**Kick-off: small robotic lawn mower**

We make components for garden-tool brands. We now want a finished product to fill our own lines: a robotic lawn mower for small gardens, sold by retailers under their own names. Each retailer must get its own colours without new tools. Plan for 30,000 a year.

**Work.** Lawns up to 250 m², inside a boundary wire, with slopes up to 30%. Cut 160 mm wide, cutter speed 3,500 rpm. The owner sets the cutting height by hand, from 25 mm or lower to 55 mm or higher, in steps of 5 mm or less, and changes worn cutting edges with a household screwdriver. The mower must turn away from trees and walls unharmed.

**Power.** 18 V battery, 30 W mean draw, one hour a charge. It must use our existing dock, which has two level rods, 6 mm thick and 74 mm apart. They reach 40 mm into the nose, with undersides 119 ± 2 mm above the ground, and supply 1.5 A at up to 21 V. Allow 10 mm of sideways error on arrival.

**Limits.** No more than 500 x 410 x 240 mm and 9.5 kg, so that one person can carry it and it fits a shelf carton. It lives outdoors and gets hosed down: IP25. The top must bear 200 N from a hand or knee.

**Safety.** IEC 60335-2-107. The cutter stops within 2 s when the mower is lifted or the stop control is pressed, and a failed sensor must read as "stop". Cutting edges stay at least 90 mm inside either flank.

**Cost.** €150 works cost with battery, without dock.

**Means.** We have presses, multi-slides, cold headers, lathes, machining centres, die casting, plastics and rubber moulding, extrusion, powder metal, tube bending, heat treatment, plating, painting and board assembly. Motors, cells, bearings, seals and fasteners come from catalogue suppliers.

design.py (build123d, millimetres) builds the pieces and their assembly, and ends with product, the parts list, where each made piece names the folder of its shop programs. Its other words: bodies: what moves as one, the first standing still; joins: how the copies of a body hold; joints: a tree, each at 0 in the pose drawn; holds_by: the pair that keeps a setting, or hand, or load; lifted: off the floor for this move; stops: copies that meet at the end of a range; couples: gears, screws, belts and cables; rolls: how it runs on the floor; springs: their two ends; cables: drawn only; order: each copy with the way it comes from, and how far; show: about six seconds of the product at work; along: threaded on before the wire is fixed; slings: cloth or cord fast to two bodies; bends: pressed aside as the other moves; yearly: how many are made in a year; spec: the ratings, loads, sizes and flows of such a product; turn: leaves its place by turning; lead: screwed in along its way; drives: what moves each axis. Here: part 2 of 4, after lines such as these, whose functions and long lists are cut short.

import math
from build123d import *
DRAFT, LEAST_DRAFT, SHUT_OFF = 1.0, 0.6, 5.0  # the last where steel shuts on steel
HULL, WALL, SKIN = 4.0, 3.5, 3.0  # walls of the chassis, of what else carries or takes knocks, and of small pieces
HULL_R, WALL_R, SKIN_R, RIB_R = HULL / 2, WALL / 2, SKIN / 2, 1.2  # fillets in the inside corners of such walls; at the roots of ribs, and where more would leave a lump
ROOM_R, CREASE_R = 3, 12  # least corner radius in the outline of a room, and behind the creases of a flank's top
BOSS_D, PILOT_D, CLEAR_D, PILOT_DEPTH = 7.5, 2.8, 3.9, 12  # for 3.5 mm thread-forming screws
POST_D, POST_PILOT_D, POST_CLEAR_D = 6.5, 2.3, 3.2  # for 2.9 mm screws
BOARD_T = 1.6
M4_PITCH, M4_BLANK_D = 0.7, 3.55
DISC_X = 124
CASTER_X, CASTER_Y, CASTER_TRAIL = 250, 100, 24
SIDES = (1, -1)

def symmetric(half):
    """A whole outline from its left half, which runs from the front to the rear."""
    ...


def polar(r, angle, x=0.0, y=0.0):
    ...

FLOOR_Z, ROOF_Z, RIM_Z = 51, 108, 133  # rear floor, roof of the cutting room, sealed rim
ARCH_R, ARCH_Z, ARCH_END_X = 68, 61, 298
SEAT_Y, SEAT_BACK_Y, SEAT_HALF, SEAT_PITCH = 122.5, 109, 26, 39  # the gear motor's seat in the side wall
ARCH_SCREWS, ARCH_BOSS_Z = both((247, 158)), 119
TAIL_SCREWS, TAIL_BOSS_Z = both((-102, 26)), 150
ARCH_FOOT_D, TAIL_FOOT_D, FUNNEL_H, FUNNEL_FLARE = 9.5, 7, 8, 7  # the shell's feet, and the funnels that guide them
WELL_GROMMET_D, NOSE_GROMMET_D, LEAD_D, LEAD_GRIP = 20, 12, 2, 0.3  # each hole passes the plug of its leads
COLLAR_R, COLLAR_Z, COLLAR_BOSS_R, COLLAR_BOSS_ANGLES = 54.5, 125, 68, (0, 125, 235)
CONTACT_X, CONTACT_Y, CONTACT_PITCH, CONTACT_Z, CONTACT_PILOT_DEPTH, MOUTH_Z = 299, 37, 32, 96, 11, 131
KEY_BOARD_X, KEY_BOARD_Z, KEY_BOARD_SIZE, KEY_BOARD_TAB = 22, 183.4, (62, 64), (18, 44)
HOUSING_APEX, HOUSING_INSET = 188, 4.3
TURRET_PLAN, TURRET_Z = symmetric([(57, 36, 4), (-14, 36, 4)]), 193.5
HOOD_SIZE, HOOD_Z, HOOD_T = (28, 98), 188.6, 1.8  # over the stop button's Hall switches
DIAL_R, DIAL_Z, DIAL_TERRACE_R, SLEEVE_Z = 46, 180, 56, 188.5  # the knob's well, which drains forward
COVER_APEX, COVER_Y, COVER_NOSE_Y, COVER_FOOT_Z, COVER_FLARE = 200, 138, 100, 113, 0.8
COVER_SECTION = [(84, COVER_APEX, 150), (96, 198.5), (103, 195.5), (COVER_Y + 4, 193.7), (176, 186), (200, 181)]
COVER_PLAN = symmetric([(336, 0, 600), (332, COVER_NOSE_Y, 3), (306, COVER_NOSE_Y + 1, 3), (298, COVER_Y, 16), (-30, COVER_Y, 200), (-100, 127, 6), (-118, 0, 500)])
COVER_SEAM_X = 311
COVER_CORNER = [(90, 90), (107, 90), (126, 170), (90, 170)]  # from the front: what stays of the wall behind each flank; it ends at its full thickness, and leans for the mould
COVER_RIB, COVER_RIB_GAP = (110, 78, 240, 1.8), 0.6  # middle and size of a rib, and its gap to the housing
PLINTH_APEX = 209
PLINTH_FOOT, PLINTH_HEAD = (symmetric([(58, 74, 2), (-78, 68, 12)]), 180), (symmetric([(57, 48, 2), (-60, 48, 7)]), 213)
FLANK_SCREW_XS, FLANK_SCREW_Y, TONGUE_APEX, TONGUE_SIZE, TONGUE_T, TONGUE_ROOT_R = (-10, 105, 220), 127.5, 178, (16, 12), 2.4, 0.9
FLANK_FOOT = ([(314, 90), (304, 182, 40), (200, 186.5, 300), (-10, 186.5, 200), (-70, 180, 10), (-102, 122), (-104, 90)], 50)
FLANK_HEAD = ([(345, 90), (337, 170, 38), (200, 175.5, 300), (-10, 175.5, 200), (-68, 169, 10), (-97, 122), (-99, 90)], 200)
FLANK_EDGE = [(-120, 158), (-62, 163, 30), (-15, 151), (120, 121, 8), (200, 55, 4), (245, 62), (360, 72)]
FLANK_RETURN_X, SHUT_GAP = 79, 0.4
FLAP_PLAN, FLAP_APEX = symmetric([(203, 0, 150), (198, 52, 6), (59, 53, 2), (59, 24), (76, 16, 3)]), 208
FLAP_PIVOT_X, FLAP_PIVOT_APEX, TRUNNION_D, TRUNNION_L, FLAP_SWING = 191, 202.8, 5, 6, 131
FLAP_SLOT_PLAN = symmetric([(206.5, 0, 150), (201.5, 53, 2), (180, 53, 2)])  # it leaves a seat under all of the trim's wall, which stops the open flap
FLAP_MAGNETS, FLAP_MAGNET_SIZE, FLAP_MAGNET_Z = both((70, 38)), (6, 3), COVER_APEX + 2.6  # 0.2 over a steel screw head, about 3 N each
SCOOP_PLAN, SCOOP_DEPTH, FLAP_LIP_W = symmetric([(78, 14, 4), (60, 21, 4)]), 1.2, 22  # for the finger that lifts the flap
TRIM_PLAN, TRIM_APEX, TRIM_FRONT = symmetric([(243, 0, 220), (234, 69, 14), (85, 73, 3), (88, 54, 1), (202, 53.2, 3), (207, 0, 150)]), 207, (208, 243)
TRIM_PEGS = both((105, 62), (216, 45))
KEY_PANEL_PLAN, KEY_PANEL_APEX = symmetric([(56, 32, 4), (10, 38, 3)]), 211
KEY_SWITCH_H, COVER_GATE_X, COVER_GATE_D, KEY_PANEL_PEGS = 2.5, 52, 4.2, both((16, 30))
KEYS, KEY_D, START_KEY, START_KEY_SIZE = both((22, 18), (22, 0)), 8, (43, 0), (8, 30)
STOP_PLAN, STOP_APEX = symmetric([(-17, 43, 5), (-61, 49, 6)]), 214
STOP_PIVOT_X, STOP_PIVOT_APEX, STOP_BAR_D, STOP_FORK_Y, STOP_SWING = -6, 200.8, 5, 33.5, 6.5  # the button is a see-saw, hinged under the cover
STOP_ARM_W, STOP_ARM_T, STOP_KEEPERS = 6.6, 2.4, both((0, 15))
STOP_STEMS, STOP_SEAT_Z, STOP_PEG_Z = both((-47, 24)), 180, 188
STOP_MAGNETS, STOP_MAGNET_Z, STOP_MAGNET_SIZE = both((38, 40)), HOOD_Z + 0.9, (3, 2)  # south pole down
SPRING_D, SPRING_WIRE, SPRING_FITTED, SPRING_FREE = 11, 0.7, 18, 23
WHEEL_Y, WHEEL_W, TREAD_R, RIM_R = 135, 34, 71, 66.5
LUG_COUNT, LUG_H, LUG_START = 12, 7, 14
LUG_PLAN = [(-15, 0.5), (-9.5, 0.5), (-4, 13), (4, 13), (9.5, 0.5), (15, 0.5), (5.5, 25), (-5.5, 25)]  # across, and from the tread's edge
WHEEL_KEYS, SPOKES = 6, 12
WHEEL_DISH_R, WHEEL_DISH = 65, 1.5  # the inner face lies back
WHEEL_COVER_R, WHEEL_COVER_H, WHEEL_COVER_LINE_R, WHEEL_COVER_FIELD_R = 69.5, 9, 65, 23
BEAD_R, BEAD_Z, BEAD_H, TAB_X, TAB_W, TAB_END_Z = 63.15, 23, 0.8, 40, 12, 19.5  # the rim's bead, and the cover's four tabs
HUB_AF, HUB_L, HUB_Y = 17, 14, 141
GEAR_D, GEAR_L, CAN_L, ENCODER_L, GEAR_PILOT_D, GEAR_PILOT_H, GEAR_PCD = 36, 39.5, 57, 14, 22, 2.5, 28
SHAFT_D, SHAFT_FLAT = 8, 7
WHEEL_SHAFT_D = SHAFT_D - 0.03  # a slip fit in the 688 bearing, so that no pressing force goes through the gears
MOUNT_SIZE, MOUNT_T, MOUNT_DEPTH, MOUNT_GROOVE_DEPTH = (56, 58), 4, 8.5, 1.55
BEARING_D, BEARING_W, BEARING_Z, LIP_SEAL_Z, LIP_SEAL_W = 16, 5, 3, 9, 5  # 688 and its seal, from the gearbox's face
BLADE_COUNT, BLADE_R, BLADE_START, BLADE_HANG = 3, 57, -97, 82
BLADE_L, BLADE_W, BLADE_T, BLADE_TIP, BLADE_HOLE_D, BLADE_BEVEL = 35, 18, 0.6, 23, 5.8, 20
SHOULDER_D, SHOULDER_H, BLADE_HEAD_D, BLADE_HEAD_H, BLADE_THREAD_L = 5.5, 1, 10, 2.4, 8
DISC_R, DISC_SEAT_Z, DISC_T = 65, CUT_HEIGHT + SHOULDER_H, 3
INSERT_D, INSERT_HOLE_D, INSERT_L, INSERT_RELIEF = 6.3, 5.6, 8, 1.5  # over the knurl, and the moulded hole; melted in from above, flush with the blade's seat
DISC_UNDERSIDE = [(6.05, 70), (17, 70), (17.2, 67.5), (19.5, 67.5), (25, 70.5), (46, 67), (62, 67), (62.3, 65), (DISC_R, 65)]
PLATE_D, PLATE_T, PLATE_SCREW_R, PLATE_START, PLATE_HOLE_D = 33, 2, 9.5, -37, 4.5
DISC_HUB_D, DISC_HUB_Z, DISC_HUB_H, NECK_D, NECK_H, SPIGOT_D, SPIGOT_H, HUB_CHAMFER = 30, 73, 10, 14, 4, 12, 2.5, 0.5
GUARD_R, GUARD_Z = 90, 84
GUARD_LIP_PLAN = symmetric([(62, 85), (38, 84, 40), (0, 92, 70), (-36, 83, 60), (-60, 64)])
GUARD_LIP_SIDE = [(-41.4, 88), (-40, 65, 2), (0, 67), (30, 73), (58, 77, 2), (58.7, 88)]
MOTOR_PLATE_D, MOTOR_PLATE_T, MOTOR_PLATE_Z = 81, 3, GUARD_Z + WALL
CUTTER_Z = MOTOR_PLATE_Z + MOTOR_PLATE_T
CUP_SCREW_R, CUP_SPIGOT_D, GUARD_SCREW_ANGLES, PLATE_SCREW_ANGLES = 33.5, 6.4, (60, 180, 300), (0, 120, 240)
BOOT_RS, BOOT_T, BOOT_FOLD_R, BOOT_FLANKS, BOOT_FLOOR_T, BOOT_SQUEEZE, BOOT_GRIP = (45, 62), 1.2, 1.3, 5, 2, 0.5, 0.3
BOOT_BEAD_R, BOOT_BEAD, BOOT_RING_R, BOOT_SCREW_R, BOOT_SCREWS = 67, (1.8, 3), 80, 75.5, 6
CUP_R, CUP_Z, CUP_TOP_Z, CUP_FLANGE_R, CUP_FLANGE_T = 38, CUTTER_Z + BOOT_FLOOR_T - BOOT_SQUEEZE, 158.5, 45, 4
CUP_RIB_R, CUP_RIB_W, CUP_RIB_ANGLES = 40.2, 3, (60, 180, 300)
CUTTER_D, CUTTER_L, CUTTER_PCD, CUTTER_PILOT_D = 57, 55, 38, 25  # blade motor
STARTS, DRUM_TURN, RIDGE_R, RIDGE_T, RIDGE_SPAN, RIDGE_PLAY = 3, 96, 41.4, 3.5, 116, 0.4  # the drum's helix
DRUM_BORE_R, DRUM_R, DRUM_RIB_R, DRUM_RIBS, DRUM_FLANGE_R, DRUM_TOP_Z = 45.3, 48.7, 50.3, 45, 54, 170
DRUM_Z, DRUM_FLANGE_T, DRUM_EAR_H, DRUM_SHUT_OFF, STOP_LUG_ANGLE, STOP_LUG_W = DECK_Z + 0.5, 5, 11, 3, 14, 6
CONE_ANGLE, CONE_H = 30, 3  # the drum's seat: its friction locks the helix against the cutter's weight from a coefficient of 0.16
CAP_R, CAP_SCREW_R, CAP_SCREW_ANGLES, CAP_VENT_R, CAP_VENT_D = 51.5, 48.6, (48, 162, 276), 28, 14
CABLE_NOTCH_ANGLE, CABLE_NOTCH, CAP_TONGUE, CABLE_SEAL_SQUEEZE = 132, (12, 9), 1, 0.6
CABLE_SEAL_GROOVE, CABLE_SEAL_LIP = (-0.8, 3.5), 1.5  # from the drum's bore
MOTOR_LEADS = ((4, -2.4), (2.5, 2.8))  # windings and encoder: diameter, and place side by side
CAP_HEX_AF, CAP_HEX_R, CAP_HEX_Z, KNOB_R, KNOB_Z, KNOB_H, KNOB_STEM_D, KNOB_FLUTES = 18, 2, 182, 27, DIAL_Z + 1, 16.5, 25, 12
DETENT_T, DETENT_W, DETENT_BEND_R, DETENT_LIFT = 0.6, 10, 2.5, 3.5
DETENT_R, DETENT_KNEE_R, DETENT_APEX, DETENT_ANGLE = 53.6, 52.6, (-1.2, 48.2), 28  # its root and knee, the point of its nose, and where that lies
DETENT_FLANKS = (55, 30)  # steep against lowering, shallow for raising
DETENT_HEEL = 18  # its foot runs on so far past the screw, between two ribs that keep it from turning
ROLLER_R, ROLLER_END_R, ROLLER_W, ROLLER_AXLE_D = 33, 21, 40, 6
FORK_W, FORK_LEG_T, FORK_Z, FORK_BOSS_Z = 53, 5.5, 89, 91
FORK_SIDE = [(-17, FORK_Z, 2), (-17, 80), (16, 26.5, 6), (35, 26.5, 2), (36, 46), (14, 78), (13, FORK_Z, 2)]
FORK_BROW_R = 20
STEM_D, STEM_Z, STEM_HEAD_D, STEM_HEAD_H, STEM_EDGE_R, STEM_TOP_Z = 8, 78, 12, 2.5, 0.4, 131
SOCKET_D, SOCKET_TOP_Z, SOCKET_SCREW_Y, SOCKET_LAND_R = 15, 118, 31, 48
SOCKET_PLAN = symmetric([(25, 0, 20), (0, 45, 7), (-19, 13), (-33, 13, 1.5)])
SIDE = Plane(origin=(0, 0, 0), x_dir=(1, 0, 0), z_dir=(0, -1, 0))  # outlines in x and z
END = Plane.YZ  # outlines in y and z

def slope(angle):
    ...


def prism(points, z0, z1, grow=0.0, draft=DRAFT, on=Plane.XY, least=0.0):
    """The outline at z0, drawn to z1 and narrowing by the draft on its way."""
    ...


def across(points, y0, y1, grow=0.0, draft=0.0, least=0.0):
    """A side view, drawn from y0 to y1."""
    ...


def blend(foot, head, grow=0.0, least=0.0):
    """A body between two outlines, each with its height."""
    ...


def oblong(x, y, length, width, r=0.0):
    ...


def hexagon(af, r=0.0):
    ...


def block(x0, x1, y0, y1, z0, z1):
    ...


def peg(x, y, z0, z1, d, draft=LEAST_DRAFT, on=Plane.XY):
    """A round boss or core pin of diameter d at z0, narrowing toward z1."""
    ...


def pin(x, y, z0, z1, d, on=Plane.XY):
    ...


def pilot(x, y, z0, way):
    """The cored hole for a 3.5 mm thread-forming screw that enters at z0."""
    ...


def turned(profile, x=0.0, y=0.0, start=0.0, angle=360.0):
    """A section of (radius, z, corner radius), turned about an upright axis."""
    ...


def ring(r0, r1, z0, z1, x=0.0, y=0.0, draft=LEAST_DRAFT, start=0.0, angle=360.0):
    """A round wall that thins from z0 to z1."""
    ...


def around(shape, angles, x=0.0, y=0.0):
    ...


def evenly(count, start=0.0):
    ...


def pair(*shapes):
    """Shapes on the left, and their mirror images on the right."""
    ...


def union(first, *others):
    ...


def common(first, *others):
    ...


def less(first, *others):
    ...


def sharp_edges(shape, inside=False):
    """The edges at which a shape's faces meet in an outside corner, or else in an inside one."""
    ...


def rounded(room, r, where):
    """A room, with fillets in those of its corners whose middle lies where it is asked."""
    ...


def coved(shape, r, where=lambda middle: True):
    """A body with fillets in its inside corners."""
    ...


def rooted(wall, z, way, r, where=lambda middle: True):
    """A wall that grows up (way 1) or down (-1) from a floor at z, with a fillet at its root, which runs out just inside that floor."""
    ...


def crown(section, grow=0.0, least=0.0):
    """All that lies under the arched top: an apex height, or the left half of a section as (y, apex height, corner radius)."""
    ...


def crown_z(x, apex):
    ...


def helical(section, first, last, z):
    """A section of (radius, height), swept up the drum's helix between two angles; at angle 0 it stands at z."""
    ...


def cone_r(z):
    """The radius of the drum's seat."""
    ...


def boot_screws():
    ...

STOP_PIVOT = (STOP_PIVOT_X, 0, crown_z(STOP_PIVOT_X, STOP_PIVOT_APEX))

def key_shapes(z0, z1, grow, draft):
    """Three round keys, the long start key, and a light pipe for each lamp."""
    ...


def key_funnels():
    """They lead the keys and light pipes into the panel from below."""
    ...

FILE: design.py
def make_key_mat():
    """Translucent silicone; its rim is squeezed between key board and housing."""
    board, top = KEY_BOARD_Z + BOARD_T, TURRET_Z - WALL
    plan = symmetric([(52, 22, 2), (40, 22, 1), (38, 27, 1), (13, 27, 3)])
    with BuildPart() as mat:
        add(prism(plan, board, top + 0.8, draft=0))
        add([prism(plan, board - 1, top - 1.5, -2, 0), prism(plan, top, top + 1, -1.6, 0)], mode=Mode.SUBTRACT)
        add(key_shapes(top - 0.5, KEY_PANEL_APEX + 0.5, 0, LEAST_DRAFT))
        add([peg(x, y, top - 1, board + KEY_SWITCH_H + 0.2, 3, 5) for x, y in [*KEYS, START_KEY]])  # a pip over each switch
    return mat.part


# ---- Shell
def cover_body(inset):
    least = ROOM_R * bool(inset)
    plinth = common(blend(PLINTH_FOOT, PLINTH_HEAD, -1.25 * inset, least), crown(PLINTH_APEX - inset))
    dome = common(prism(COVER_PLAN, COVER_FOOT_Z - bool(inset), 215, COVER_FLARE - inset, LEAST_DRAFT, least=least), crown(COVER_SECTION, -inset, least))
    if inset == WALL:
        dome, plinth = rounded(dome, WALL_R, lambda p: p.Z > COVER_FOOT_Z), rounded(plinth, WALL_R, lambda p: p.Z > PLINTH_FOOT[1] + 1)
    return union(dome, plinth) if inset else coved(union(dome, plinth), RIB_R)


def cover_wedge(inset):
    """The raised field ahead of the stop button."""
    return common(prism(symmetric([(9, 40, 4), (-18, 43)]), 195, 215, -inset, 3), crown(PLINTH_APEX + 1.5 - inset))


def flank_screws():
    """On the left: x, y, and the top of the flank's tongue."""
    return [(x, FLANK_SCREW_Y, crown_z(x, TONGUE_APEX)) for x in FLANK_SCREW_XS]


def tongue(x, y, z):
    """A channel that reaches from the flank through a notch in the cover's wall, and under a boss."""
    width, height = TONGUE_SIZE
    section = symmetric([(z, width / 2), (z - height, width / 2), (z - height, width / 2 - TONGUE_T), (z - TONGUE_T, width / 2 - TONGUE_T, 2)])
    return across([(x + u, w, *r) for w, u, *r in section], y - 5.5, 190, -5.5 * slope(LEAST_DRAFT), -LEAST_DRAFT, 0.8)


OUTRIGGER_Z = ARCH_BOSS_Z + PILOT_DEPTH - 0.5


def cover_gaps():
    """The side walls end above the wheels and rise to a lip at the front corners, and are notched for the flanks' tongues; the nose has two mouths for the dock's rods."""
    x = ARCH_SCREWS[0][0]
    side = [(-90, 100), (-86.8, 156), (-40, 162), (66, 168), (160, 161), (x - 10, 143), (x - 8, OUTRIGGER_Z), (x + 8, OUTRIGGER_Z), (x + 12, 158), (312, 138.5), (315, 100)]
    corner = prism(COVER_CORNER, x + 20, 330, draft=0, on=END)
    mouth = [(CONTACT_Y - 19, 100), (CONTACT_Y + 19, 100), (CONTACT_Y + 16, MOUTH_Z, 5), (CONTACT_Y - 16, MOUTH_Z, 5)]
    half = TONGUE_SIZE[0] / 2 + 0.3
    notches = [across([(u - half - 1.2, z - 20), (u + half + 1.2, z - 20), (u + half, z + 0.15), (u - half, z + 0.15)], COVER_Y - 5, 200) for u, _, z in flank_screws()]
    return pair(less(across(side, COVER_NOSE_Y - 4, 200), corner), prism(mouth, 325, 380, draft=0, on=END), *notches)


def make_top_cover():
    x, y = ARCH_SCREWS[0]
    with BuildPart() as cover:
        add(cover_body(0))
        add(cover_wedge(0))
        add([cover_body(WALL), cover_wedge(WALL + 0.3)], mode=Mode.SUBTRACT)
        add(cover_gaps(), mode=Mode.SUBTRACT)
        add(common(block(COVER_SEAM_X, COVER_SEAM_X + 1, -105, 105, 130, 170), less(crown(COVER_SECTION, 1), crown(COVER_SECTION, -0.5))), mode=Mode.SUBTRACT)
        # Openings for knob, keys and stop button, holes for the pegs of trim and key panel, and a slot into which the flap's front edge dips
        add([pin(DISC_X, 0, 185, 215, 2 * DIAL_R - 1), *key_shapes(200, 215, 1.5, 0), prism(STOP_PLAN, 190, 215, 1, 0), *[pin(u, v, 200, 215, 3.2) for u, v in KEY_PANEL_PEGS]], mode=Mode.SUBTRACT)
        add([pin(u, v, 170, 205, 4.2) for u, v in TRIM_PEGS] + [prism(FLAP_SLOT_PLAN, 175, 200, draft=0)], mode=Mode.SUBTRACT)
        add(peg(COVER_GATE_X, 0, PLINTH_APEX - 1, PLINTH_APEX, COVER_GATE_D + 0.3))  # a level seat for the gate, under the key panel
        # Finger scoop, and bosses for the screws on which the flap's magnets pull
        add(prism(SCOOP_PLAN, COVER_APEX + 0.1, COVER_APEX - SCOOP_DEPTH, draft=60), mode=Mode.SUBTRACT)
        add([peg(u, v, COVER_APEX - 1, COVER_APEX - 10, POST_D) for u, v in FLAP_MAGNETS])
        add([pin(u, v, COVER_APEX - 11, COVER_APEX + 1, POST_PILOT_D) for u, v in FLAP_MAGNETS], mode=Mode.SUBTRACT)
        # Feet on the chassis, of which the front ones reach out under the flanks
        add(pair(prism([(x - 8, COVER_Y - 1), (x + 8, COVER_Y - 1), (x + 8, y + 5, 3), (x - 8, y + 5, 3)], OUTRIGGER_Z, OUTRIGGER_Z + SKIN, draft=0), peg(x, y, OUTRIGGER_Z + 1, ARCH_BOSS_Z, ARCH_FOOT_D)))
        gusset = prism([(COVER_Y - 1, OUTRIGGER_Z + 1), (y + 2, OUTRIGGER_Z + 1), (y + 2, OUTRIGGER_Z + SKIN + 1), (COVER_Y - 1, 159)], x - 9, x + 9, draft=0, on=END)
        add(pair(*[common(prism(oblong(x + s * 6, y - 10, 2.4, 40), OUTRIGGER_Z, 160, draft=LEAST_DRAFT), gusset) for s in SIDES]))
        # Two ribs lay a load on the top down on the housing
        add(pair(less(common(prism(oblong(*COVER_RIB), 155, 200, -0.4, -LEAST_DRAFT), crown(COVER_APEX - 1)), crown(HOUSING_APEX + COVER_RIB_GAP))))
        add([common(peg(u, v, TAIL_BOSS_Z, 190, TAIL_FOOT_D, -LEAST_DRAFT), crown(COVER_SECTION, -1)) for u, v in TAIL_SCREWS])
        add([*pair(pilot(x, y, ARCH_BOSS_Z, 1)), *[pin(u, v, TAIL_BOSS_Z - 1, crown_z(u, COVER_APEX - WALL), PILOT_D) for u, v in TAIL_SCREWS]], mode=Mode.SUBTRACT)
        # A boss over each tongue of the flanks, tied to the wall
        for u, v, z in flank_screws():
            boss = union(peg(u, v, z - 0.2, 200, BOSS_D - 0.5, -LEAST_DRAFT), prism(oblong(u, v + 5.5, 1.6, 7), z + 0.3, 200, draft=-LEAST_DRAFT))
            add(pair(less(common(boss, crown(COVER_SECTION, -1)), tongue(u, v, z), pilot(u, v, z - 0.1, 1))))
    return cover.part


def flank_body(inset):
    least = ROOM_R * bool(inset)
    body = common(blend(FLANK_FOOT, FLANK_HEAD, -inset, least), crown(COVER_SECTION, -inset, CREASE_R * bool(inset)))
    side = across([*FLANK_EDGE, (360, 230), (-120, 230)], 190, 85 - inset, -inset, -1.2, least)
    if not inset:
        return common(body, side)
    if inset == WALL:
        body = rounded(body, WALL_R, lambda p: p.Z > FLANK_FOOT[1] + 1)
    x = FLANK_RETURN_X - 2 * inset  # over the wheel the flank has no return; its end leans for the mould
    body = common(body, union(side, across([(-130, 100), (x, 100), (x, 220), (-130, 220)], 190, 85 - inset, -1, -SHUT_OFF)))
    return rounded(body, WALL_R, lambda p: p.X > FLANK_RETURN_X + 5) if inset == WALL else body


def flank_ends():
    """The flank ends at the top cover, and its return at the chassis and the caster's arch."""
    x = FLANK_RETURN_X - 30
    return [prism(COVER_PLAN, 30, 220, COVER_FLARE + SHUT_GAP, 0), prism([(x - 8, 80), (350, 80), (350, 100), (314.5, 100), (311.5, 140), (300, 150), (222, 164.5), (x, 169.5)], 30, 138, draft=0),
            common(pin(CASTER_X, CASTER_Y, 30, 100, 2 * ARCH_R + 9.5), across(oblong(ARCH_END_X - 70, 70, 152, 90), 100, 200, draft=DRAFT))]


def make_left_flank():
    with BuildPart() as flank:
        add(flank_body(0))
        add(flank_body(WALL), mode=Mode.SUBTRACT)
        add(flank_ends(), mode=Mode.SUBTRACT)
        wall = flank_body(WALL / 2)
        add([common(tongue(*place), wall) for place in flank_screws()])
        fillet(edges(Select.NEW), TONGUE_ROOT_R)
        add([pin(x, y, z - TONGUE_T - 1, z + 1, CLEAR_D) for x, y, z in flank_screws()], mode=Mode.SUBTRACT)
    return flank.part


def make_right_flank():
    with BuildPart() as flank:
        add(make_left_flank())
        mirror(about=Plane.XZ, mode=Mode.REPLACE)
    return flank.part


FLAP_PIVOT = (FLAP_PIVOT_X, 0, crown_z(FLAP_PIVOT_X, FLAP_PIVOT_APEX))


def trim_body(inset):
    """Its top falls away to both sides and to the front."""
    (x0, x1), edge = TRIM_FRONT, COVER_APEX + 2
    z0, z1 = crown_z(x0, TRIM_APEX), crown_z(x1, edge)
    ramp = across([(60, 150), (2 * x1 - x0, 150), (2 * x1 - x0, 2 * z1 - z0), (3 * x0 - 2 * x1, 3 * z0 - 2 * z1), (60, 230)], -90, 90, -inset)
    return common(prism(TRIM_PLAN, 170, 215, 0.3 - inset, LEAST_DRAFT), crown([(60, TRIM_APEX), (75, edge), (90, edge - 5)], -inset), ramp)


def cradles():
    """One for each trunnion of the flap."""
    (x, _, z), r = FLAP_PIVOT, TRUNNION_D / 2 + 0.2
    mouth, top = r + 6 * slope(SHUT_OFF), r - r * slope(SHUT_OFF)
    return pair(across([(x - mouth, z - 6), (x + mouth, z - 6), (x + top, z + r, r - 0.1), (x - top, z + r, r - 0.1)], 50, 53 + TRUNNION_L))


def make_trim():
    with BuildPart() as trim:
        add(trim_body(0))
        add([crown(COVER_APEX), trim_body(SKIN)], mode=Mode.SUBTRACT)
        add([common(peg(x, y, crown_z(x, COVER_APEX) - 3.5, 210, 3.8, -LEAST_DRAFT), trim_body(1)) for x, y in TRIM_PEGS])
        add(cradles(), mode=Mode.SUBTRACT)
    return trim.part


def flap_body(inset):
    return common(prism(FLAP_PLAN, 180, 215, -inset), crown(FLAP_APEX - inset))


def flap_lip():
    """The room for a fingertip under the flap's rear edge."""
    return prism(oblong(SCOOP_PLAN[0][0], 0, 9, FLAP_LIP_W), COVER_APEX - 1, FLAP_APEX - SKIN - 0.5, draft=10)

def make_flap():
    (x, _, z), (magnet_d, magnet_h) = FLAP_PIVOT, FLAP_MAGNET_SIZE
    with BuildPart() as flap:
        add(flap_body(0))
        add([flap_body(SKIN), crown(COVER_APEX + 0.02), flap_lip()], mode=Mode.SUBTRACT)
        add(pair(pin(x, z, -50.5, -52 - TRUNNION_L, TRUNNION_D, SIDE)))
        add([peg(u, v, FLAP_APEX - 1, FLAP_MAGNET_Z, magnet_d + 3.2) for u, v in FLAP_MAGNETS])
        add([pin(u, v, FLAP_MAGNET_Z - 1, FLAP_MAGNET_Z + magnet_h, magnet_d + 0.1) for u, v in FLAP_MAGNETS], mode=Mode.SUBTRACT)
    return flap.part


def make_key_panel():
    with BuildPart() as panel:
        add(common(prism(KEY_PANEL_PLAN, 200, 215, draft=3), crown(KEY_PANEL_APEX)))
        add([crown(PLINTH_APEX), *key_shapes(200, 215, 0.15, 0), *key_funnels()], mode=Mode.SUBTRACT)
        add([peg(x, y, crown_z(x, PLINTH_APEX + 1), crown_z(x, PLINTH_APEX - 2.5), 3.05, 2) for x, y in KEY_PANEL_PEGS])
        add(pin(COVER_GATE_X, 0, 200, PLINTH_APEX + 0.5, COVER_GATE_D + 0.8), mode=Mode.SUBTRACT)  # room for the scar of the cover's gate
    return panel.part


def stop_body(inset):
    return common(prism(STOP_PLAN, 185, 220, 0.3 - inset), crown(STOP_APEX - inset))


def make_stop_button():
    """At rest its arms lie on the housing, with a magnet over each Hall switch (25 mT). Wherever it is pressed, it lifts both away (3 mT), and lands on the pegs of its springs."""
    (x0, _, z0), (x1, y1), magnet_d = STOP_PIVOT, STOP_MAGNETS[0], STOP_MAGNET_SIZE[0]
    landing = block(-70, -30, -40, 40, 170, STOP_PEG_Z).rotate(Axis(STOP_PIVOT, (0, 1, 0)), STOP_SWING)
    with BuildPart() as button:
        add(stop_body(0))
        add(common(prism(STOP_PLAN, 185, 220, 3, 0), crown(STOP_PIVOT_APEX + SKIN), block(-80, -24, -60, 60, 180, 220)))  # flange under the cover
        add(common(prism(symmetric([(x0, STOP_FORK_Y - 2), (-19, STOP_FORK_Y - 2)]), z0 - 2, 210), crown(STOP_PIVOT_APEX + STOP_ARM_T)))  # web to the bar, between the forks
        fillet([edge for edge in sharp_edges(button.part, True) if edge.center().X > -24 and edge.center().Z > z0 and edge.length > STOP_FORK_Y], RIB_R)
        add([rounded(stop_body(SKIN), SKIN_R, lambda p: p.Z > 190), crown(STOP_PIVOT_APEX)], mode=Mode.SUBTRACT)
        add(pin(x0, z0, -y1 - STOP_ARM_W / 2 - 0.5, y1 + STOP_ARM_W / 2 + 0.5, STOP_BAR_D, SIDE))
        for x, y in STOP_STEMS:  # a stepped cross: the spring bears on its shoulders
            steps = ((SPRING_D + 1, STOP_SEAT_Z + SPRING_FITTED), (SPRING_D - 3, STOP_PEG_Z))
            ribs = [prism(oblong(x, y, *size), z, 210, draft=-LEAST_DRAFT) for span, z in steps for size in ((span, 1.5), (1.5, span))]
            add([less(common(rib, stop_body(1)), landing) for rib in ribs])
        # Arms, each with a rib below and a pocket that holds its magnet from above
        arm = prism([(x0, y1 - STOP_ARM_W / 2), (x1 + 3.5, y1 - STOP_ARM_W / 2, 2), (x1 + 3.5, y1 + STOP_ARM_W / 2, 2), (x0, y1 + STOP_ARM_W / 2)], z0, z0 + STOP_ARM_T)
        add(pair(arm, prism(oblong((x0 + x1) / 2, y1, x1 - x0, 2), z0 + 0.5, z0 - 4), peg(x1, y1, z0 + 0.5, HOOD_Z, magnet_d + 3)))
        add([peg(x, y, STOP_MAGNET_Z, z0 + STOP_ARM_T + 1, magnet_d + 0.1, -LEAST_DRAFT) for x, y in STOP_MAGNETS], mode=Mode.SUBTRACT)
    return button.part


def make_stop_spring():
    with BuildPart() as spring:
        add(ring(SPRING_D / 2 - SPRING_WIRE, SPRING_D / 2, 0, SPRING_FITTED, draft=0))
    return spring.part


# ---- Drive wheels: their pieces lie along z, outward, from the gearbox's face or the wheel's inner face
def make_motor_mount():
    plan = oblong(0, 0, *MOUNT_SIZE, 4)
    screws = oblong(0, 0, SEAT_PITCH, SEAT_PITCH)
    with BuildPart() as mount:
        add(prism(plan, 0, MOUNT_DEPTH))
        add(prism(plan, MOUNT_DEPTH + 1, MOUNT_T, -2.3), mode=Mode.SUBTRACT)
        add(peg(0, 0, MOUNT_T - 0.5, LIP_SEAL_Z + LIP_SEAL_W + 0.5, BEARING_D + 4.2))
        add(around(prism(oblong(0, 0, MOUNT_SIZE[0] - 1, 2.4), MOUNT_T - 0.5, MOUNT_DEPTH - 0.5), (0, 90)))
        # Seats of the gearbox's pilot, of the bearing, which lies shut in between that and a shoulder, and of the seal; groove of the O-ring
        top, r, recess = LIP_SEAL_Z + LIP_SEAL_W + 0.5, BEARING_D / 2, GEAR_PILOT_H + 0.2
        add(turned([(0, -1), (GEAR_PILOT_D / 2 + 0.1, -1), (GEAR_PILOT_D / 2 + 0.1, recess), (r + 0.4, recess), (r + 0.01, BEARING_Z), (r + 0.01, BEARING_Z + BEARING_W), (r - 1, BEARING_Z + BEARING_W),
                    (r - 1, LIP_SEAL_Z), (r, LIP_SEAL_Z), (r, top - 0.5), (r + 0.4, top), (0, top)]), mode=Mode.SUBTRACT)
        add(ring(19.1, 21.9, -0.01, MOUNT_GROOVE_DEPTH), mode=Mode.SUBTRACT)
        add([pin(*polar(GEAR_PCD / 2, a), -1, MOUNT_T + 1, 3.4) for a in evenly(4, 45)] + [pin(x, y, -1, MOUNT_T + 1, CLEAR_D + 0.3) for x, y, _ in screws], mode=Mode.SUBTRACT)
    return mount.part


def make_wheel_hub():
    """A hexagon on the shaft's flat."""
    with BuildPart() as hub:
        with BuildSketch():
            RegularPolygon(HUB_AF / 2, 6, major_radius=False)
            fillet(vertices(), 0.6)
            with BuildSketch(mode=Mode.SUBTRACT):
                Circle(WHEEL_SHAFT_D / 2 + 0.03)
                with Locations((SHAFT_FLAT + 0.03, 0)):
                    Rectangle(SHAFT_D, SHAFT_D, mode=Mode.SUBTRACT)
        extrude(amount=HUB_L)
    return hub.part


HUB_Z = HUB_Y - WHEEL_Y
WHEEL_SCREW_Z = HUB_Z + HUB_L + WALL


def rim_keys(grow):
    return around(prism(oblong(RIM_R, 0, 3, 4), 2, WHEEL_W - 5, grow, LEAST_DRAFT), evenly(WHEEL_KEYS))


def make_wheel_rim():
    bore, lean, floor = RIM_R - 3, WHEEL_W * slope(LEAST_DRAFT), WHEEL_DISH + WALL
    with BuildPart() as rim:
        # Closed, dished inner face, flange for the tyre, and a bead behind which the cover snaps
        add(turned([(0, WHEEL_DISH), (WHEEL_DISH_R - 0.5, WHEEL_DISH), (WHEEL_DISH_R, 0), (RIM_R + 2, 0), (RIM_R + 2, 2.5), (RIM_R + lean, 2.5), (RIM_R, WHEEL_W), (bore + 0.6, WHEEL_W), (BEAD_R + BEAD_H, BEAD_Z + 4),
                    (BEAD_R, BEAD_Z + BEAD_H + 0.7), (BEAD_R, BEAD_Z + BEAD_H), (BEAD_R + BEAD_H, BEAD_Z), (bore + 0.1, floor), (0, floor)]))
        add(rim_keys(0))
        add([peg(0, 0, floor - 1, HUB_Z + WALL, 32), peg(0, 0, HUB_Z, WHEEL_SCREW_Z, 24.5)])
        spoke = common(prism(oblong(37.5, 0, 55, 2.4), floor - 1, 24, draft=LEAST_DRAFT), across([(8, 0), (70, 0), (70, 16), (8, 22)], -3, 3))
        add(around(spoke, evenly(SPOKES, 30)))
        add(ring(37.8, 40.4, floor - 1, 14, draft=1.5))
        add([peg(0, 0, -1, HUB_Z - 1, 26), prism(hexagon(HUB_AF + 0.45), HUB_Z - 2, HUB_Z + HUB_L, draft=LEAST_DRAFT), pin(0, 0, 0, 40, 4.5)], mode=Mode.SUBTRACT)
    return rim.part


def lug_place(k):
    """Lugs open outward and inward by turns."""
    edge = Location((0, 0, WHEEL_W), (180, 0, 0)) if k % 2 == 0 else Location()
    return Rot(0, 0, 360 * k / LUG_COUNT) * edge


def make_tyre():
    """Moulded over the rim, and keyed to it."""
    lean = WHEEL_W * slope(LEAST_DRAFT)
    lug = common(prism(LUG_PLAN, TREAD_R + LUG_H, TREAD_R - 3, draft=-9, on=END), ring(TREAD_R - 2, TREAD_R + LUG_H, 0, WHEEL_W, draft=0, start=-14.5, angle=29))
    with BuildPart() as tyre:
        add(turned([(RIM_R + 2, 0), (TREAD_R, 0, 1), (TREAD_R, WHEEL_W, 1), (RIM_R, WHEEL_W), (RIM_R + lean, 2.5), (RIM_R + 2, 2.5)]))
        add([lug.moved(lug_place(k)) for k in range(LUG_COUNT)])
        add(rim_keys(0), mode=Mode.SUBTRACT)
    return tyre.part


TAB_BORE = BEAD_R - 1.65


def make_wheel_cover():
    """Four tapered tabs centre it, and snap behind the rim's bead; a screwdriver under its brim lifts it off."""
    top, neck, barb = WHEEL_W + WHEEL_COVER_H, BEAD_R - 0.1, BEAD_R + BEAD_H - 0.1
    tabs = turned([(TAB_BORE, WHEEL_W), (barb, WHEEL_W), (neck, BEAD_Z + BEAD_H + 1), (neck, BEAD_Z + BEAD_H), (barb, BEAD_Z), (barb, BEAD_Z - 0.4), (TAB_BORE + 1.2, TAB_END_Z), (TAB_BORE + 0.2, TAB_END_Z)])
    dome = turned([(0, top), (45, top - 1, 100), (WHEEL_COVER_R - 6, top - 3.5, 8), (WHEEL_COVER_R, WHEEL_W + 2, 1), (WHEEL_COVER_R, WHEEL_W), (TAB_BORE, WHEEL_W),
                   (TAB_BORE - 0.1, top - 6.2), (45, top - 1 - SKIN, 100), (0, top - SKIN)])
    with BuildPart() as cover:
        add(dome)
        add([ring(WHEEL_COVER_LINE_R - 0.8, WHEEL_COVER_LINE_R + 0.8, top, top - 5.2, draft=3), peg(0, 0, top + 1, top - 1, 2 * WHEEL_COVER_FIELD_R, 10)], mode=Mode.SUBTRACT)  # a line round it, and a sunk field
        add([common(tabs, prism(oblong(s * TAB_X, 0, TAB_W, 140), WHEEL_W, TAB_END_Z - 1)) for s in SIDES])
    return cover.part


# ---- Height adjuster and cutter: their pieces stand on the disc's axis
FOLLOWER_Z = CUP_TOP_Z - CUP_FLANGE_T / 2


def cup_screws():
    return [polar(CUP_SCREW_R, a) for a in PLATE_SCREW_ANGLES + GUARD_SCREW_ANGLES]


def motor_screws():
    return [polar(CUTTER_PCD / 2, a) for a in evenly(4, 45)]


def make_motor_cup():
    """Its flange is a nut with three slots, which runs on the drum's helix. The motor goes in from below; six spigots set the squeeze of the boot."""
    lean, under, gap, bore = (CUP_TOP_Z - CUP_Z) * slope(LEAST_DRAFT), CUP_TOP_Z - CUP_FLANGE_T, RIDGE_T / 2 + RIDGE_PLAY, CUTTER_D / 2 + 0.4
    with BuildPart() as cup:
        add(turned([(bore, CUP_Z), (CUP_R, CUP_Z, 0.5), (CUP_R + lean, under), (CUP_FLANGE_R - 0.1, under), (CUP_FLANGE_R, CUP_TOP_Z), (CUP_R + lean - WALL, CUP_TOP_Z),
                    (CUP_R - WALL, CUP_Z + WALL), (bore + 0.1, CUP_Z + WALL)]))
        rib = across([(CUP_R - 1, CUP_Z + 1), (CUP_RIB_R - 0.3, CUP_Z + 1), (CUP_RIB_R + 0.4, under + 1), (CUP_R - 1, under + 1)], -3, 3)
        add(around(common(rib, prism(oblong(CUP_R, 0, 12, CUP_RIB_W + 0.4), under + 1, CUP_Z, draft=LEAST_DRAFT)), CUP_RIB_ANGLES))
        slot = helical([(RIDGE_R - 0.4, -gap), (CUP_FLANGE_R + 1, -gap), (CUP_FLANGE_R + 1, gap), (RIDGE_R - 0.4, gap)], -14, 14, FOLLOWER_Z)
        add(around(slot, evenly(STARTS)), mode=Mode.SUBTRACT)
        add([peg(x, y, CUP_Z + 1, z, d) for x, y in cup_screws() for z, d in ((CUTTER_Z + PILOT_DEPTH + 2, BOSS_D), (CUTTER_Z, CUP_SPIGOT_D))])
        add([pilot(x, y, CUTTER_Z, 1) for x, y in cup_screws()], mode=Mode.SUBTRACT)
    return cup.part


def make_motor_plate():
    """The motor is screwed to it metal on metal, and sheds its heat through it into the disc's draught."""
    with BuildPart() as plate:
        with BuildSketch():
            Circle(MOTOR_PLATE_D / 2)
            for places, d in (([(0, 0)], CUTTER_PILOT_D + 0.2), (motor_screws(), PLATE_HOLE_D), (cup_screws(), CLEAR_D)):
                with Locations(*places):
                    Circle(d / 2, mode=Mode.SUBTRACT)
        extrude(amount=MOTOR_PLATE_T)
    return plate.part


def boot_path():
    """The wet face of the bellows, from its floor to its bead."""
    (inner, outer), pitch = BOOT_RS, (ROOF_Z - BOOT_T - CUTTER_Z) / (BOOT_FLANKS - 1)
    levels = [CUTTER_Z + k * pitch + BOOT_T * (k % 2) for k in range(BOOT_FLANKS)]
    return [(CUP_R, CUTTER_Z), *[(inner if k % 2 else outer, z) for k in range(BOOT_FLANKS - 1) for z in levels[k:k + 2]], (BOOT_BEAD_R, levels[-1])]


def make_boot():
    """A bellows that shuts the helix and the sealed room off from the cutting room. Its floor grips the motor and the cup's spigots."""
    width, height = BOOT_BEAD
    with BuildPart() as boot:
        add(turned(strip_section(boot_path(), BOOT_T, BOOT_FOLD_R)))
        add(ring(CUTTER_D / 2 - BOOT_GRIP, CUP_R + 1, CUTTER_Z, CUTTER_Z + BOOT_FLOOR_T, draft=0))
        add(ring(BOOT_BEAD_R - width / 2, BOOT_BEAD_R + width / 2, ROOF_Z, ROOF_Z - height, draft=0))
        add([pin(x, y, CUTTER_Z - 1, CUP_Z + 1, CUP_SPIGOT_D - 2 * BOOT_GRIP) for x, y in cup_screws()], mode=Mode.SUBTRACT)
    return boot.part


def make_boot_ring():
    """Its groove presses the boot's bead on the roof."""
    inner, outer, floor = BOOT_BEAD_R - 1.4, BOOT_BEAD_R + 1.4, ROOF_Z - BOOT_BEAD[1] + BOOT_SQUEEZE
    lip, under = ROOF_Z - BOOT_T - 0.2, ROOF_Z - WALL
    with BuildPart() as clamp:
        add(turned([(inner - 2, floor - SKIN), (outer + 2.4, floor - SKIN), (outer + 2.7, under), (BOOT_RING_R - 0.1, under), (BOOT_RING_R, ROOF_Z), (outer + 0.1, ROOF_Z), (outer, floor),
                    (inner, floor), (inner - 0.1, lip), (inner - 2.1, lip)]))
        add([pin(x - DISC_X, y, under - 1, ROOF_Z + 1, CLEAR_D) for x, y in boot_screws()], mode=Mode.SUBTRACT)
    return clamp.part


RIDGE_FROM = -DRUM_TURN - (RIDGE_SPAN - DRUM_TURN) / 2


def cable_notch(depth, grow=0.0):
    return prism(oblong(DRUM_R - 1, 0, 12, CABLE_NOTCH[0]), DRUM_TOP_Z + 1, DRUM_TOP_Z - depth, grow).rotate(Axis.Z, CABLE_NOTCH_ANGLE)


def cap_screws():
    return [polar(CAP_SCREW_R, a) for a in CAP_SCREW_ANGLES]


def ear_flutes():
    """The mould reaches up through a notch in the drum's flange, and along a flute, to each ear."""
    foot, top = DRUM_Z - 1, DRUM_TOP_Z - DRUM_EAR_H
    flute = common(prism(oblong(DRUM_R + 9.2, 0, 20, 20), foot, top, draft=LEAST_DRAFT), prism(oblong(DRUM_R, 0, 24, 13.4), foot, top, draft=DRUM_SHUT_OFF))
    return around(flute, CAP_SCREW_ANGLES)


def make_height_drum():
    """It stands on a cone, and is ribbed outside where the detent runs; inside, three ridges of one helix, from which the bore falls back both ways."""
    lean, top, reach = (DRUM_TOP_Z - DRUM_Z) * slope(LEAST_DRAFT), DRUM_Z + DRUM_FLANGE_T, 66
    back, half = DRUM_BORE_R + reach * slope(LEAST_DRAFT), RIDGE_T / 2
    liner = helical([(back + 1.5, -reach), (back + 1.5, reach), (back, reach), (DRUM_BORE_R, half), (RIDGE_R, half), (RIDGE_R, -half), (DRUM_BORE_R, -half), (back, -reach)], RIDGE_FROM, RIDGE_FROM + RIDGE_SPAN, FOLLOWER_Z)
    with BuildPart() as drum:
        add(turned([(back + 0.1, DRUM_Z), (cone_r(DRUM_Z), DRUM_Z, 0.5), (DRUM_FLANGE_R, DRUM_Z + CONE_H), (DRUM_FLANGE_R - 0.1, top), (DRUM_R + lean / 2, top), (DRUM_R - lean / 2, DRUM_TOP_Z), (back + 0.1 + lean, DRUM_TOP_Z)]))
        add(around(common(liner, block(-60, 60, -60, 60, DRUM_Z, DRUM_TOP_Z)), evenly(STARTS)))
        rib = prism([(DRUM_R - 1, -3.1), (DRUM_RIB_R + 0.4, -0.9), (DRUM_RIB_R + 0.4, 0.9), (DRUM_R - 1, 3.1)], top - 0.5, DRUM_TOP_Z, draft=LEAST_DRAFT)
        add(around(rib, [DETENT_ANGLE + (0.5 - k) * 360 / DRUM_RIBS for k in range(DRUM_TURN * DRUM_RIBS // 360 + 2)]))
        add(around(block(cone_r(DRUM_Z) - 1, COLLAR_R + 2.5, -STOP_LUG_W / 2, STOP_LUG_W / 2, DRUM_Z + 0.5, top - 0.5), [STOP_LUG_ANGLE]))
        ear = prism(symmetric([(CAP_SCREW_R + 3.1, 3.2, 2.8), (DRUM_R - 1.5, 3.2)]), DRUM_TOP_Z - DRUM_EAR_H, DRUM_TOP_Z, draft=LEAST_DRAFT)
        add(around(ear, CAP_SCREW_ANGLES))
        add(ring(DRUM_R - 0.7, DRUM_R + 2.1, DRUM_Z - 0.1, DRUM_Z + 2.5, draft=5), mode=Mode.SUBTRACT)  # cores the flange out
        add([cable_notch(CABLE_NOTCH[1]), *ear_flutes(), *[pin(x, y, DRUM_TOP_Z - DRUM_EAR_H + 2, DRUM_TOP_Z + 1, POST_PILOT_D) for x, y in cap_screws()]], mode=Mode.SUBTRACT)
    return drum.part


def make_cable_seal():
    """Two lips hold it in the drum's notch. The motor's leads are pressed in from above, plugs and all, and the cap squeezes it on them."""
    (width, depth), (z0, z1), lip = CABLE_NOTCH, CABLE_SEAL_GROOVE, CABLE_SEAL_LIP
    height = depth - CAP_TONGUE
    with BuildPart() as seal:
        add(prism(oblong(0, 0, width + 2 * CABLE_SEAL_SQUEEZE, height + 2 * CABLE_SEAL_SQUEEZE), z0, z1, draft=0))
        add([prism(oblong(0, 0, width + 5, height), z0, z0 - lip, draft=0), prism(oblong(0, -lip / 2, width + 5, height + lip), z1, z1 + lip, draft=0)])
        add([shape for d, x in MOTOR_LEADS for shape in (pin(x, -0.5, -5, 8, d - LEAD_GRIP), block(x - d / 4, x + d / 4, -0.5, depth, -5, 8))], mode=Mode.SUBTRACT)
    return seal.part


KNOB_SEAT_Z, KNOB_WEB = KNOB_Z + KNOB_H - 5, 2


def make_drum_cap():
    """Screwed on the drum, and clocked by a tongue in the notch; its hexagon takes the knob, and three vents let the boot breathe and the motor's warm air out."""
    top = DRUM_TOP_Z + SKIN
    with BuildPart() as cap:
        add(pin(0, 0, DRUM_TOP_Z, top, 2 * CAP_R))
        add(ring(DRUM_BORE_R - 2.3, DRUM_BORE_R - 0.1, DRUM_TOP_Z + 0.5, DRUM_TOP_Z - 3, start=CABLE_NOTCH_ANGLE + 14, angle=332))
        add(common(cable_notch(CAP_TONGUE, -0.15), ring(DRUM_BORE_R - 1, DRUM_R + 0.5, DRUM_TOP_Z - 3, top, draft=0)))
        add([prism(hexagon(CAP_HEX_AF, CAP_HEX_R), top - 0.5, CAP_HEX_Z), peg(0, 0, CAP_HEX_Z - 1, KNOB_SEAT_Z, BOSS_D)])
        add([prism(hexagon(CAP_HEX_AF - 2 * SKIN), DRUM_TOP_Z - 1, CAP_HEX_Z - 4.5), pilot(0, 0, KNOB_SEAT_Z, -1)], mode=Mode.SUBTRACT)
        add([pin(*polar(r, a), DRUM_TOP_Z - 1, top + 1, d) for a in CAP_SCREW_ANGLES for r, d in ((CAP_SCREW_R, POST_CLEAR_D), (CAP_VENT_R, CAP_VENT_D))], mode=Mode.SUBTRACT)
    return cap.part


def make_height_knob():
    top = KNOB_Z + KNOB_H
    with BuildPart() as knob:
        add(turned([(0, KNOB_Z), (KNOB_R, KNOB_Z), (KNOB_R - 0.4, top, 2), (0, top)]))
        add([peg(*polar(KNOB_R + 3, a), top + 1, KNOB_Z - 1, 9.2, DRAFT) for a in evenly(KNOB_FLUTES, 180 / KNOB_FLUTES)], mode=Mode.SUBTRACT)
        add(rounded(peg(0, 0, KNOB_Z - 1, top - SKIN, 2 * KNOB_R - 7, DRAFT), SKIN_R, lambda p: p.Z > KNOB_Z), mode=Mode.SUBTRACT)
        add(rooted(peg(0, 0, top - 1, DRUM_TOP_Z + SKIN + 1.5, KNOB_STEM_D + 0.2), top - SKIN, -1, SKIN_R))
        add(around(prism(oblong(KNOB_STEM_D / 2 + 1, 0, 5, 1.8), top - 1, SLEEVE_Z + 0.7), evenly(6)))  # they keep the O-ring in its seat
        add(rounded(prism(hexagon(CAP_HEX_AF + 0.4, CAP_HEX_R), DRUM_TOP_Z, top - SKIN, draft=LEAST_DRAFT), SKIN_R, lambda p: p.Z > KNOB_Z), mode=Mode.SUBTRACT)
        add(peg(0, 0, top - 1, KNOB_SEAT_Z, 12.5))
        add([peg(0, 0, top + 1, KNOB_SEAT_Z + KNOB_WEB, 8.5), pin(0, 0, KNOB_SEAT_Z - 1, top, CLEAR_D), block(8, KNOB_R - 3, -0.7, 0.7, top - 0.6, top + 1)], mode=Mode.SUBTRACT)  # screw and pointer
    return knob.part


def make_drum_retainer():
    """Holds the drum's flange down."""
    foot, bore = DRUM_Z + DRUM_FLANGE_T + 0.5, CAP_R + 0.8
    with BuildPart() as retainer:
        add(turned([(bore, foot), (COLLAR_R - 0.5, foot), (COLLAR_R - 0.25, COLLAR_Z), (COLLAR_R + 3, COLLAR_Z), (COLLAR_R + 2.9, COLLAR_Z + WALL), (bore + 0.3, COLLAR_Z + WALL)]))
        add(around(prism(oblong(COLLAR_BOSS_R - 4.5, 0, 20, 12, 3), COLLAR_Z, COLLAR_Z + WALL), COLLAR_BOSS_ANGLES))
        # Seat of the detent's foot, which lies between two ribs
        x, y = DETENT_SCREW
        ribs = [prism(oblong(x + DETENT_HEEL / 2 - 1.5, y + s * (DETENT_W / 2 + 0.9), DETENT_HEEL + 2, 1.6), COLLAR_Z + 1, COLLAR_Z + WALL + 2) for s in SIDES]
        add(around(union(prism(oblong(x + DETENT_HEEL / 2 - 3.5, y, DETENT_HEEL + 10, DETENT_W + 6, 2), COLLAR_Z, COLLAR_Z + WALL), *ribs), [DETENT_ANGLE]))
        add([pin(*polar(COLLAR_BOSS_R, a), COLLAR_Z - 1, COLLAR_Z + 5, CLEAR_D) for a in COLLAR_BOSS_ANGLES], mode=Mode.SUBTRACT)
    return retainer.part


def strip_section(path, t, r):
    """A strip of thickness t along a line of (x, z) corners, bent with the inner radius r; the line is its face on the right hand."""
    points = [Vector(*p) for p in path]
    ways = [(b - a).normalized() for a, b in zip(points, points[1:])]
    near, far = [], []
    for point, before, after in zip(points, ways[:1] + ways, ways + ways[-1:]):
        turn = math.atan2(before.cross(after).Z, before.dot(after))
        mean = (before + after).normalized()
        other = point + Vector(-mean.Y, mean.X) * (t / math.cos(turn / 2))
        near.append((point.X, point.Y, (r + t if turn > 0 else r) * (abs(turn) > 1e-6)))
        far.append((other.X, other.Y, (r if turn > 0 else r + t) * (abs(turn) > 1e-6)))
    return near + far[::-1]


def strip(path, t, r, width):
    return across(strip_section(path, t, r), -width / 2, width / 2)


DETENT_SCREW = polar(COLLAR_BOSS_R, -DETENT_ANGLE)
DETENT_FOOT = [(DETENT_R, DETENT_LIFT + DETENT_W), (DETENT_R, 0), (DETENT_SCREW[0] + DETENT_HEEL, 0)]
DETENT_LEAF = [(DETENT_SCREW[1] - DETENT_W / 2, DETENT_R), (DETENT_SCREW[1] + DETENT_W / 2 + 2, DETENT_R), (DETENT_APEX[0] - (DETENT_KNEE_R - DETENT_APEX[1]) / slope(DETENT_FLANKS[0]), DETENT_KNEE_R),
               DETENT_APEX, polar(5.5, DETENT_FLANKS[1], *DETENT_APEX)]


def make_detent_spring():
    """A leaf on edge, kinked at its root, whose nose presses between two ribs of the drum with 4 to 6 N."""
    on_edge = Plane((0, 0, DETENT_LIFT + DETENT_W / 2), x_dir=(0, 1, 0), z_dir=(1, 0, 0))
    with BuildPart() as spring:
        add(strip(DETENT_FOOT, DETENT_T, DETENT_BEND_R, DETENT_W).translate((0, DETENT_SCREW[1], 0)))
        add(on_edge * strip(DETENT_LEAF, DETENT_T, DETENT_BEND_R, DETENT_W))
        add(pin(*DETENT_SCREW, -1, 2, CLEAR_D), mode=Mode.SUBTRACT)
    return spring.part


def guard_lips(inset):
    """The body whose walls are the two lips, which flare outward."""
    return prism(GUARD_LIP_PLAN, GUARD_Z + WALL - inset, 60 - inset, -inset * 0.75, -17)


def guard_channel(grow):
    """A shallow channel that runs forward from the disc."""
    return prism(oblong(GUARD_R - 5, 0, 40, 18, 2), GUARD_Z - 1, GUARD_Z + 3.5 + grow, grow, 10)


def make_guard():
    with BuildPart() as guard:
        add(pair(less(common(guard_lips(0), across(GUARD_LIP_SIDE, 68, 110)), rounded(guard_lips(WALL), WALL_R, lambda p: p.Z > GUARD_Z - 1))))
        add(pin(0, 0, GUARD_Z, MOTOR_PLATE_Z, 2 * GUARD_R))
        add(common(guard_channel(WALL), pin(0, 0, GUARD_Z, GUARD_Z + 10, 2 * GUARD_R)))
        add(ring(MOTOR_PLATE_D / 2 + 0.3, MOTOR_PLATE_D / 2 + 2.6, GUARD_Z + 1, MOTOR_PLATE_Z + 2))  # rim round the motor plate
        # The opening lays the plate and its screws bare
        add([guard_channel(0), pin(0, 0, GUARD_Z - 1, GUARD_Z + 5, CUTTER_D + 1), *around(prism(oblong(CUP_SCREW_R - 4, 0, 18, 20, 5), GUARD_Z - 1, GUARD_Z + 5, draft=0), PLATE_SCREW_ANGLES)], mode=Mode.SUBTRACT)
        add([pin(*polar(CUP_SCREW_R, a), GUARD_Z - 1, GUARD_Z + 5, CLEAR_D) for a in GUARD_SCREW_ANGLES], mode=Mode.SUBTRACT)
    return guard.part


def plate_screws():
    return [polar(PLATE_SCREW_R, a) for a in evenly(3, PLATE_START)]


def blade_pivots():
    return [polar(BLADE_R, a) for a in evenly(BLADE_COUNT, BLADE_START)]


def make_cutting_disc():
    top = [(DISC_R - 0.2, 70), (46.3, 70), (25, DISC_HUB_Z + 0.5), (DISC_HUB_D / 2 + 1, DISC_HUB_Z + 0.5), (DISC_HUB_D / 2 + 0.5, DISC_HUB_Z), (DISC_UNDERSIDE[0][0], DISC_HUB_Z)]
    seat = [(BLADE_R - 8, -17, 4), (BLADE_R + 1.5, -25, 3), (BLADE_R + 9, 0, 50), (BLADE_R + 1.5, 25, 3), (BLADE_R - 8, 17, 4)]
    pocket = less(prism(seat, DISC_SEAT_Z - 1, 67, -2.2, 3), peg(BLADE_R, 0, 68, DISC_SEAT_Z - 2, INSERT_D + 5.7, 3))
    with BuildPart() as disc:
        add(turned(DISC_UNDERSIDE + top))
        add(around(less(common(prism(seat, 68, DISC_SEAT_Z, draft=3), pin(0, 0, 60, 70, 2 * DISC_R - 1)), pocket), evenly(BLADE_COUNT, BLADE_START)))
        add([peg(x, y, 69, DISC_SEAT_Z + INSERT_L, INSERT_D + 5.5, 3) for x, y in blade_pivots()])
        add([pin(x, y, 60, 80, INSERT_HOLE_D) for x, y in blade_pivots()] + [pin(x, y, 60, 80, PLATE_HOLE_D) for x, y in plate_screws()], mode=Mode.SUBTRACT)
    return disc.part


SET_SCREW_ANGLE, SET_SCREW_Z = PLATE_START + 60, DISC_HUB_Z + DISC_HUB_H / 2


def make_disc_hub():
    """Its neck covers the shaft up to the motor plate, and flings water off."""
    shoulder, top, c = DISC_HUB_H, DISC_HUB_H + NECK_H, HUB_CHAMFER
    with BuildPart() as hub:
        with BuildSketch(Plane.XZ):
            Polygon((SHAFT_D / 2, -SPIGOT_H), (SPIGOT_D / 2, -SPIGOT_H), (SPIGOT_D / 2, 0), (DISC_HUB_D / 2, 0), (DISC_HUB_D / 2, shoulder), (NECK_D / 2, shoulder), (NECK_D / 2, top), (SHAFT_D / 2, top), align=None)
            chamfer([*vertices().group_by(Axis.Y)[-1], vertices().group_by(Axis.X)[-1].sort_by(Axis.Y)[-1]], c)
        revolve(axis=Axis.Z)
        add([pin(x, y, -1, shoulder + 1, 4) for x, y in plate_screws()], mode=Mode.SUBTRACT)
        add(around(pin(0, shoulder / 2, 0, DISC_HUB_D, 4, END), [SET_SCREW_ANGLE]), mode=Mode.SUBTRACT)
    return hub.part


def make_hub_plate():
    with BuildPart() as plate:
        with BuildSketch():
            Circle(PLATE_D / 2)
            with Locations(*plate_screws()):
                Circle(PLATE_HOLE_D / 2, mode=Mode.SUBTRACT)
        extrude(amount=PLATE_T)
    return plate.part


BLADE_BACK = BLADE_TIP - BLADE_L
BLADE_PLAN = symmetric([(BLADE_TIP, BLADE_W / 2, 0.3), (BLADE_BACK + 9, BLADE_W / 2, 0.3), (BLADE_BACK, BLADE_W / 2 - 4, 0.3)])


def make_blade():
    """The usual 35 x 18 blade, with both long edges ground from below."""
    run = BLADE_T / slope(BLADE_BEVEL)
    with BuildPart() as blade:
        add(prism(BLADE_PLAN, 0, BLADE_T, draft=0))
        Hole(BLADE_HOLE_D / 2)
        add(pair(prism([(BLADE_W / 2 - run, 0), (BLADE_W / 2 + run, 2 * BLADE_T), (BLADE_W / 2 + run, 0)], BLADE_BACK - 1, BLADE_TIP + 1, draft=0, on=END)), mode=Mode.SUBTRACT)
    return blade.part


def cross(size, width):
    """The outline of a cross recess."""
    arm = [(size / 2, -width / 2), (size / 2, width / 2), (width / 2, width / 2)]
    return [(x * c - y * s, x * s + y * c) for c, s in ((1, 0), (0, 1), (-1, 0), (0, -1)) for x, y in arm]


BLADE_RECESS, BLADE_RECESS_DEPTH = cross(5, 1.1), 1.8
BLADE_SCREW_HEAD = [(SHOULDER_D / 2, -SHOULDER_H), (SHOULDER_D / 2, 0), (BLADE_HEAD_D / 2, 0), (BLADE_HEAD_D / 2, 1), (BLADE_HEAD_D / 2 - 1.6, BLADE_HEAD_H), (0, BLADE_HEAD_H)]


def make_blade_screw():
    """M4, with a shoulder that leaves the blade free, and a dry locking patch on its thread."""
    tip = -SHOULDER_H - BLADE_THREAD_L
    with BuildPart() as screw:
        add(turned([(0, tip), (2, tip), (2, -SHOULDER_H - M4_PITCH), (M4_BLANK_D / 2, -SHOULDER_H - M4_PITCH), (M4_BLANK_D / 2, -SHOULDER_H), *BLADE_SCREW_HEAD]))
        add(prism(BLADE_RECESS, BLADE_HEAD_H - BLADE_RECESS_DEPTH, BLADE_HEAD_H + 1, draft=0), mode=Mode.SUBTRACT)
    return screw.part

# ---- Casters: their pieces stand on the swivel's axis, and the roller trails toward +y
def make_caster_socket():
    under = ROOF_Z - SKIN
    with BuildPart() as socket:
        add(prism(SOCKET_PLAN, ROOF_Z, under - 3))
        add(prism(SOCKET_PLAN, under - 4, under, -2), mode=Mode.SUBTRACT)
        add([ring(12.5, 14.5, under + 1, under - 5), peg(0, 0, under + 1, FORK_BOSS_Z, SOCKET_D + 0.6), peg(0, 0, ROOF_Z, SOCKET_TOP_Z, SOCKET_D)])
        r = STEM_D / 2 + 0.1
        add(turned([(0, FORK_BOSS_Z), (r + 0.7, FORK_BOSS_Z), (r + 0.2, FORK_BOSS_Z + 0.6), (r, ROOF_Z - 2), (r + 0.18, SOCKET_TOP_Z), (0, SOCKET_TOP_Z)]), mode=Mode.SUBTRACT)
        add([pin(0, s * SOCKET_SCREW_Y, under - 1, ROOF_Z + 1, CLEAR_D) for s in SIDES], mode=Mode.SUBTRACT)
    return socket.part


def fork_bridge(inset):
    """The top of the fork, whose front wall bows out round the stem's boss."""
    half, front, rear = FORK_W / 2 - FORK_LEG_T + 1 + inset, FORK_SIDE[0][0] + 0.2 + inset, FORK_SIDE[-1][0] - 0.3 + 3 * inset
    foot, top = FORK_SIDE[1][1] - inset, FORK_Z - inset
    return union(prism([(half, front), (half, rear), (-half, rear), (-half, front)], foot, top), common(peg(0, 0, foot, top, 2 * (FORK_BROW_R - inset), DRAFT), block(-30, 30, -30, 0, 60, 100)))


def fork_gap():
    """The room between the legs."""
    return prism(oblong(0, 10, FORK_W - 2 * FORK_LEG_T - 0.6, 140), FORK_Z + 1, 0, draft=-LEAST_DRAFT)


def make_caster_fork():
    face = FORK_W / 2
    panel = less(prism(FORK_SIDE, face + 1, face - 2.8, -2.4, 3, END), pin(CASTER_TRAIL, ROLLER_R, 0, 40, 12.5, END),
                 *[prism([(y, 95), (y + 2, 95), (CASTER_TRAIL + 1, ROLLER_R), (CASTER_TRAIL - 1, ROLLER_R)], 0, 40, draft=0, on=END) for y in (-15, -1)])
    leg = less(prism(FORK_SIDE, face - FORK_LEG_T - 1, face, 0.05, DRAFT, END), panel, fork_gap())
    with BuildPart() as fork:
        add([leg, leg.mirror(Plane.YZ), less(fork_bridge(0), fork_bridge(SKIN))])
        # Boss of the stem, with a cross of ribs
        add([pin(0, 0, FORK_Z - 1, FORK_BOSS_Z, 16), peg(0, 0, FORK_Z - 1, STEM_Z + 0.5, 16.5)])
        rib = prism(oblong(0, 0, 56, 2), FORK_Z - 1, STEM_Z + 3, draft=LEAST_DRAFT)
        add([common(r, block(4 - face, face - 4, -15, 12, 70, FORK_Z)) for r in around(rib, (32, -32))])
        add([pin(0, 0, 70, 95, STEM_D - 0.08), pin(0, 0, 70, STEM_Z + STEM_HEAD_H, STEM_HEAD_D + 0.4), pin(CASTER_TRAIL, ROLLER_R, -40, 40, ROLLER_AXLE_D + 0.1, END)], mode=Mode.SUBTRACT)
    return fork.part
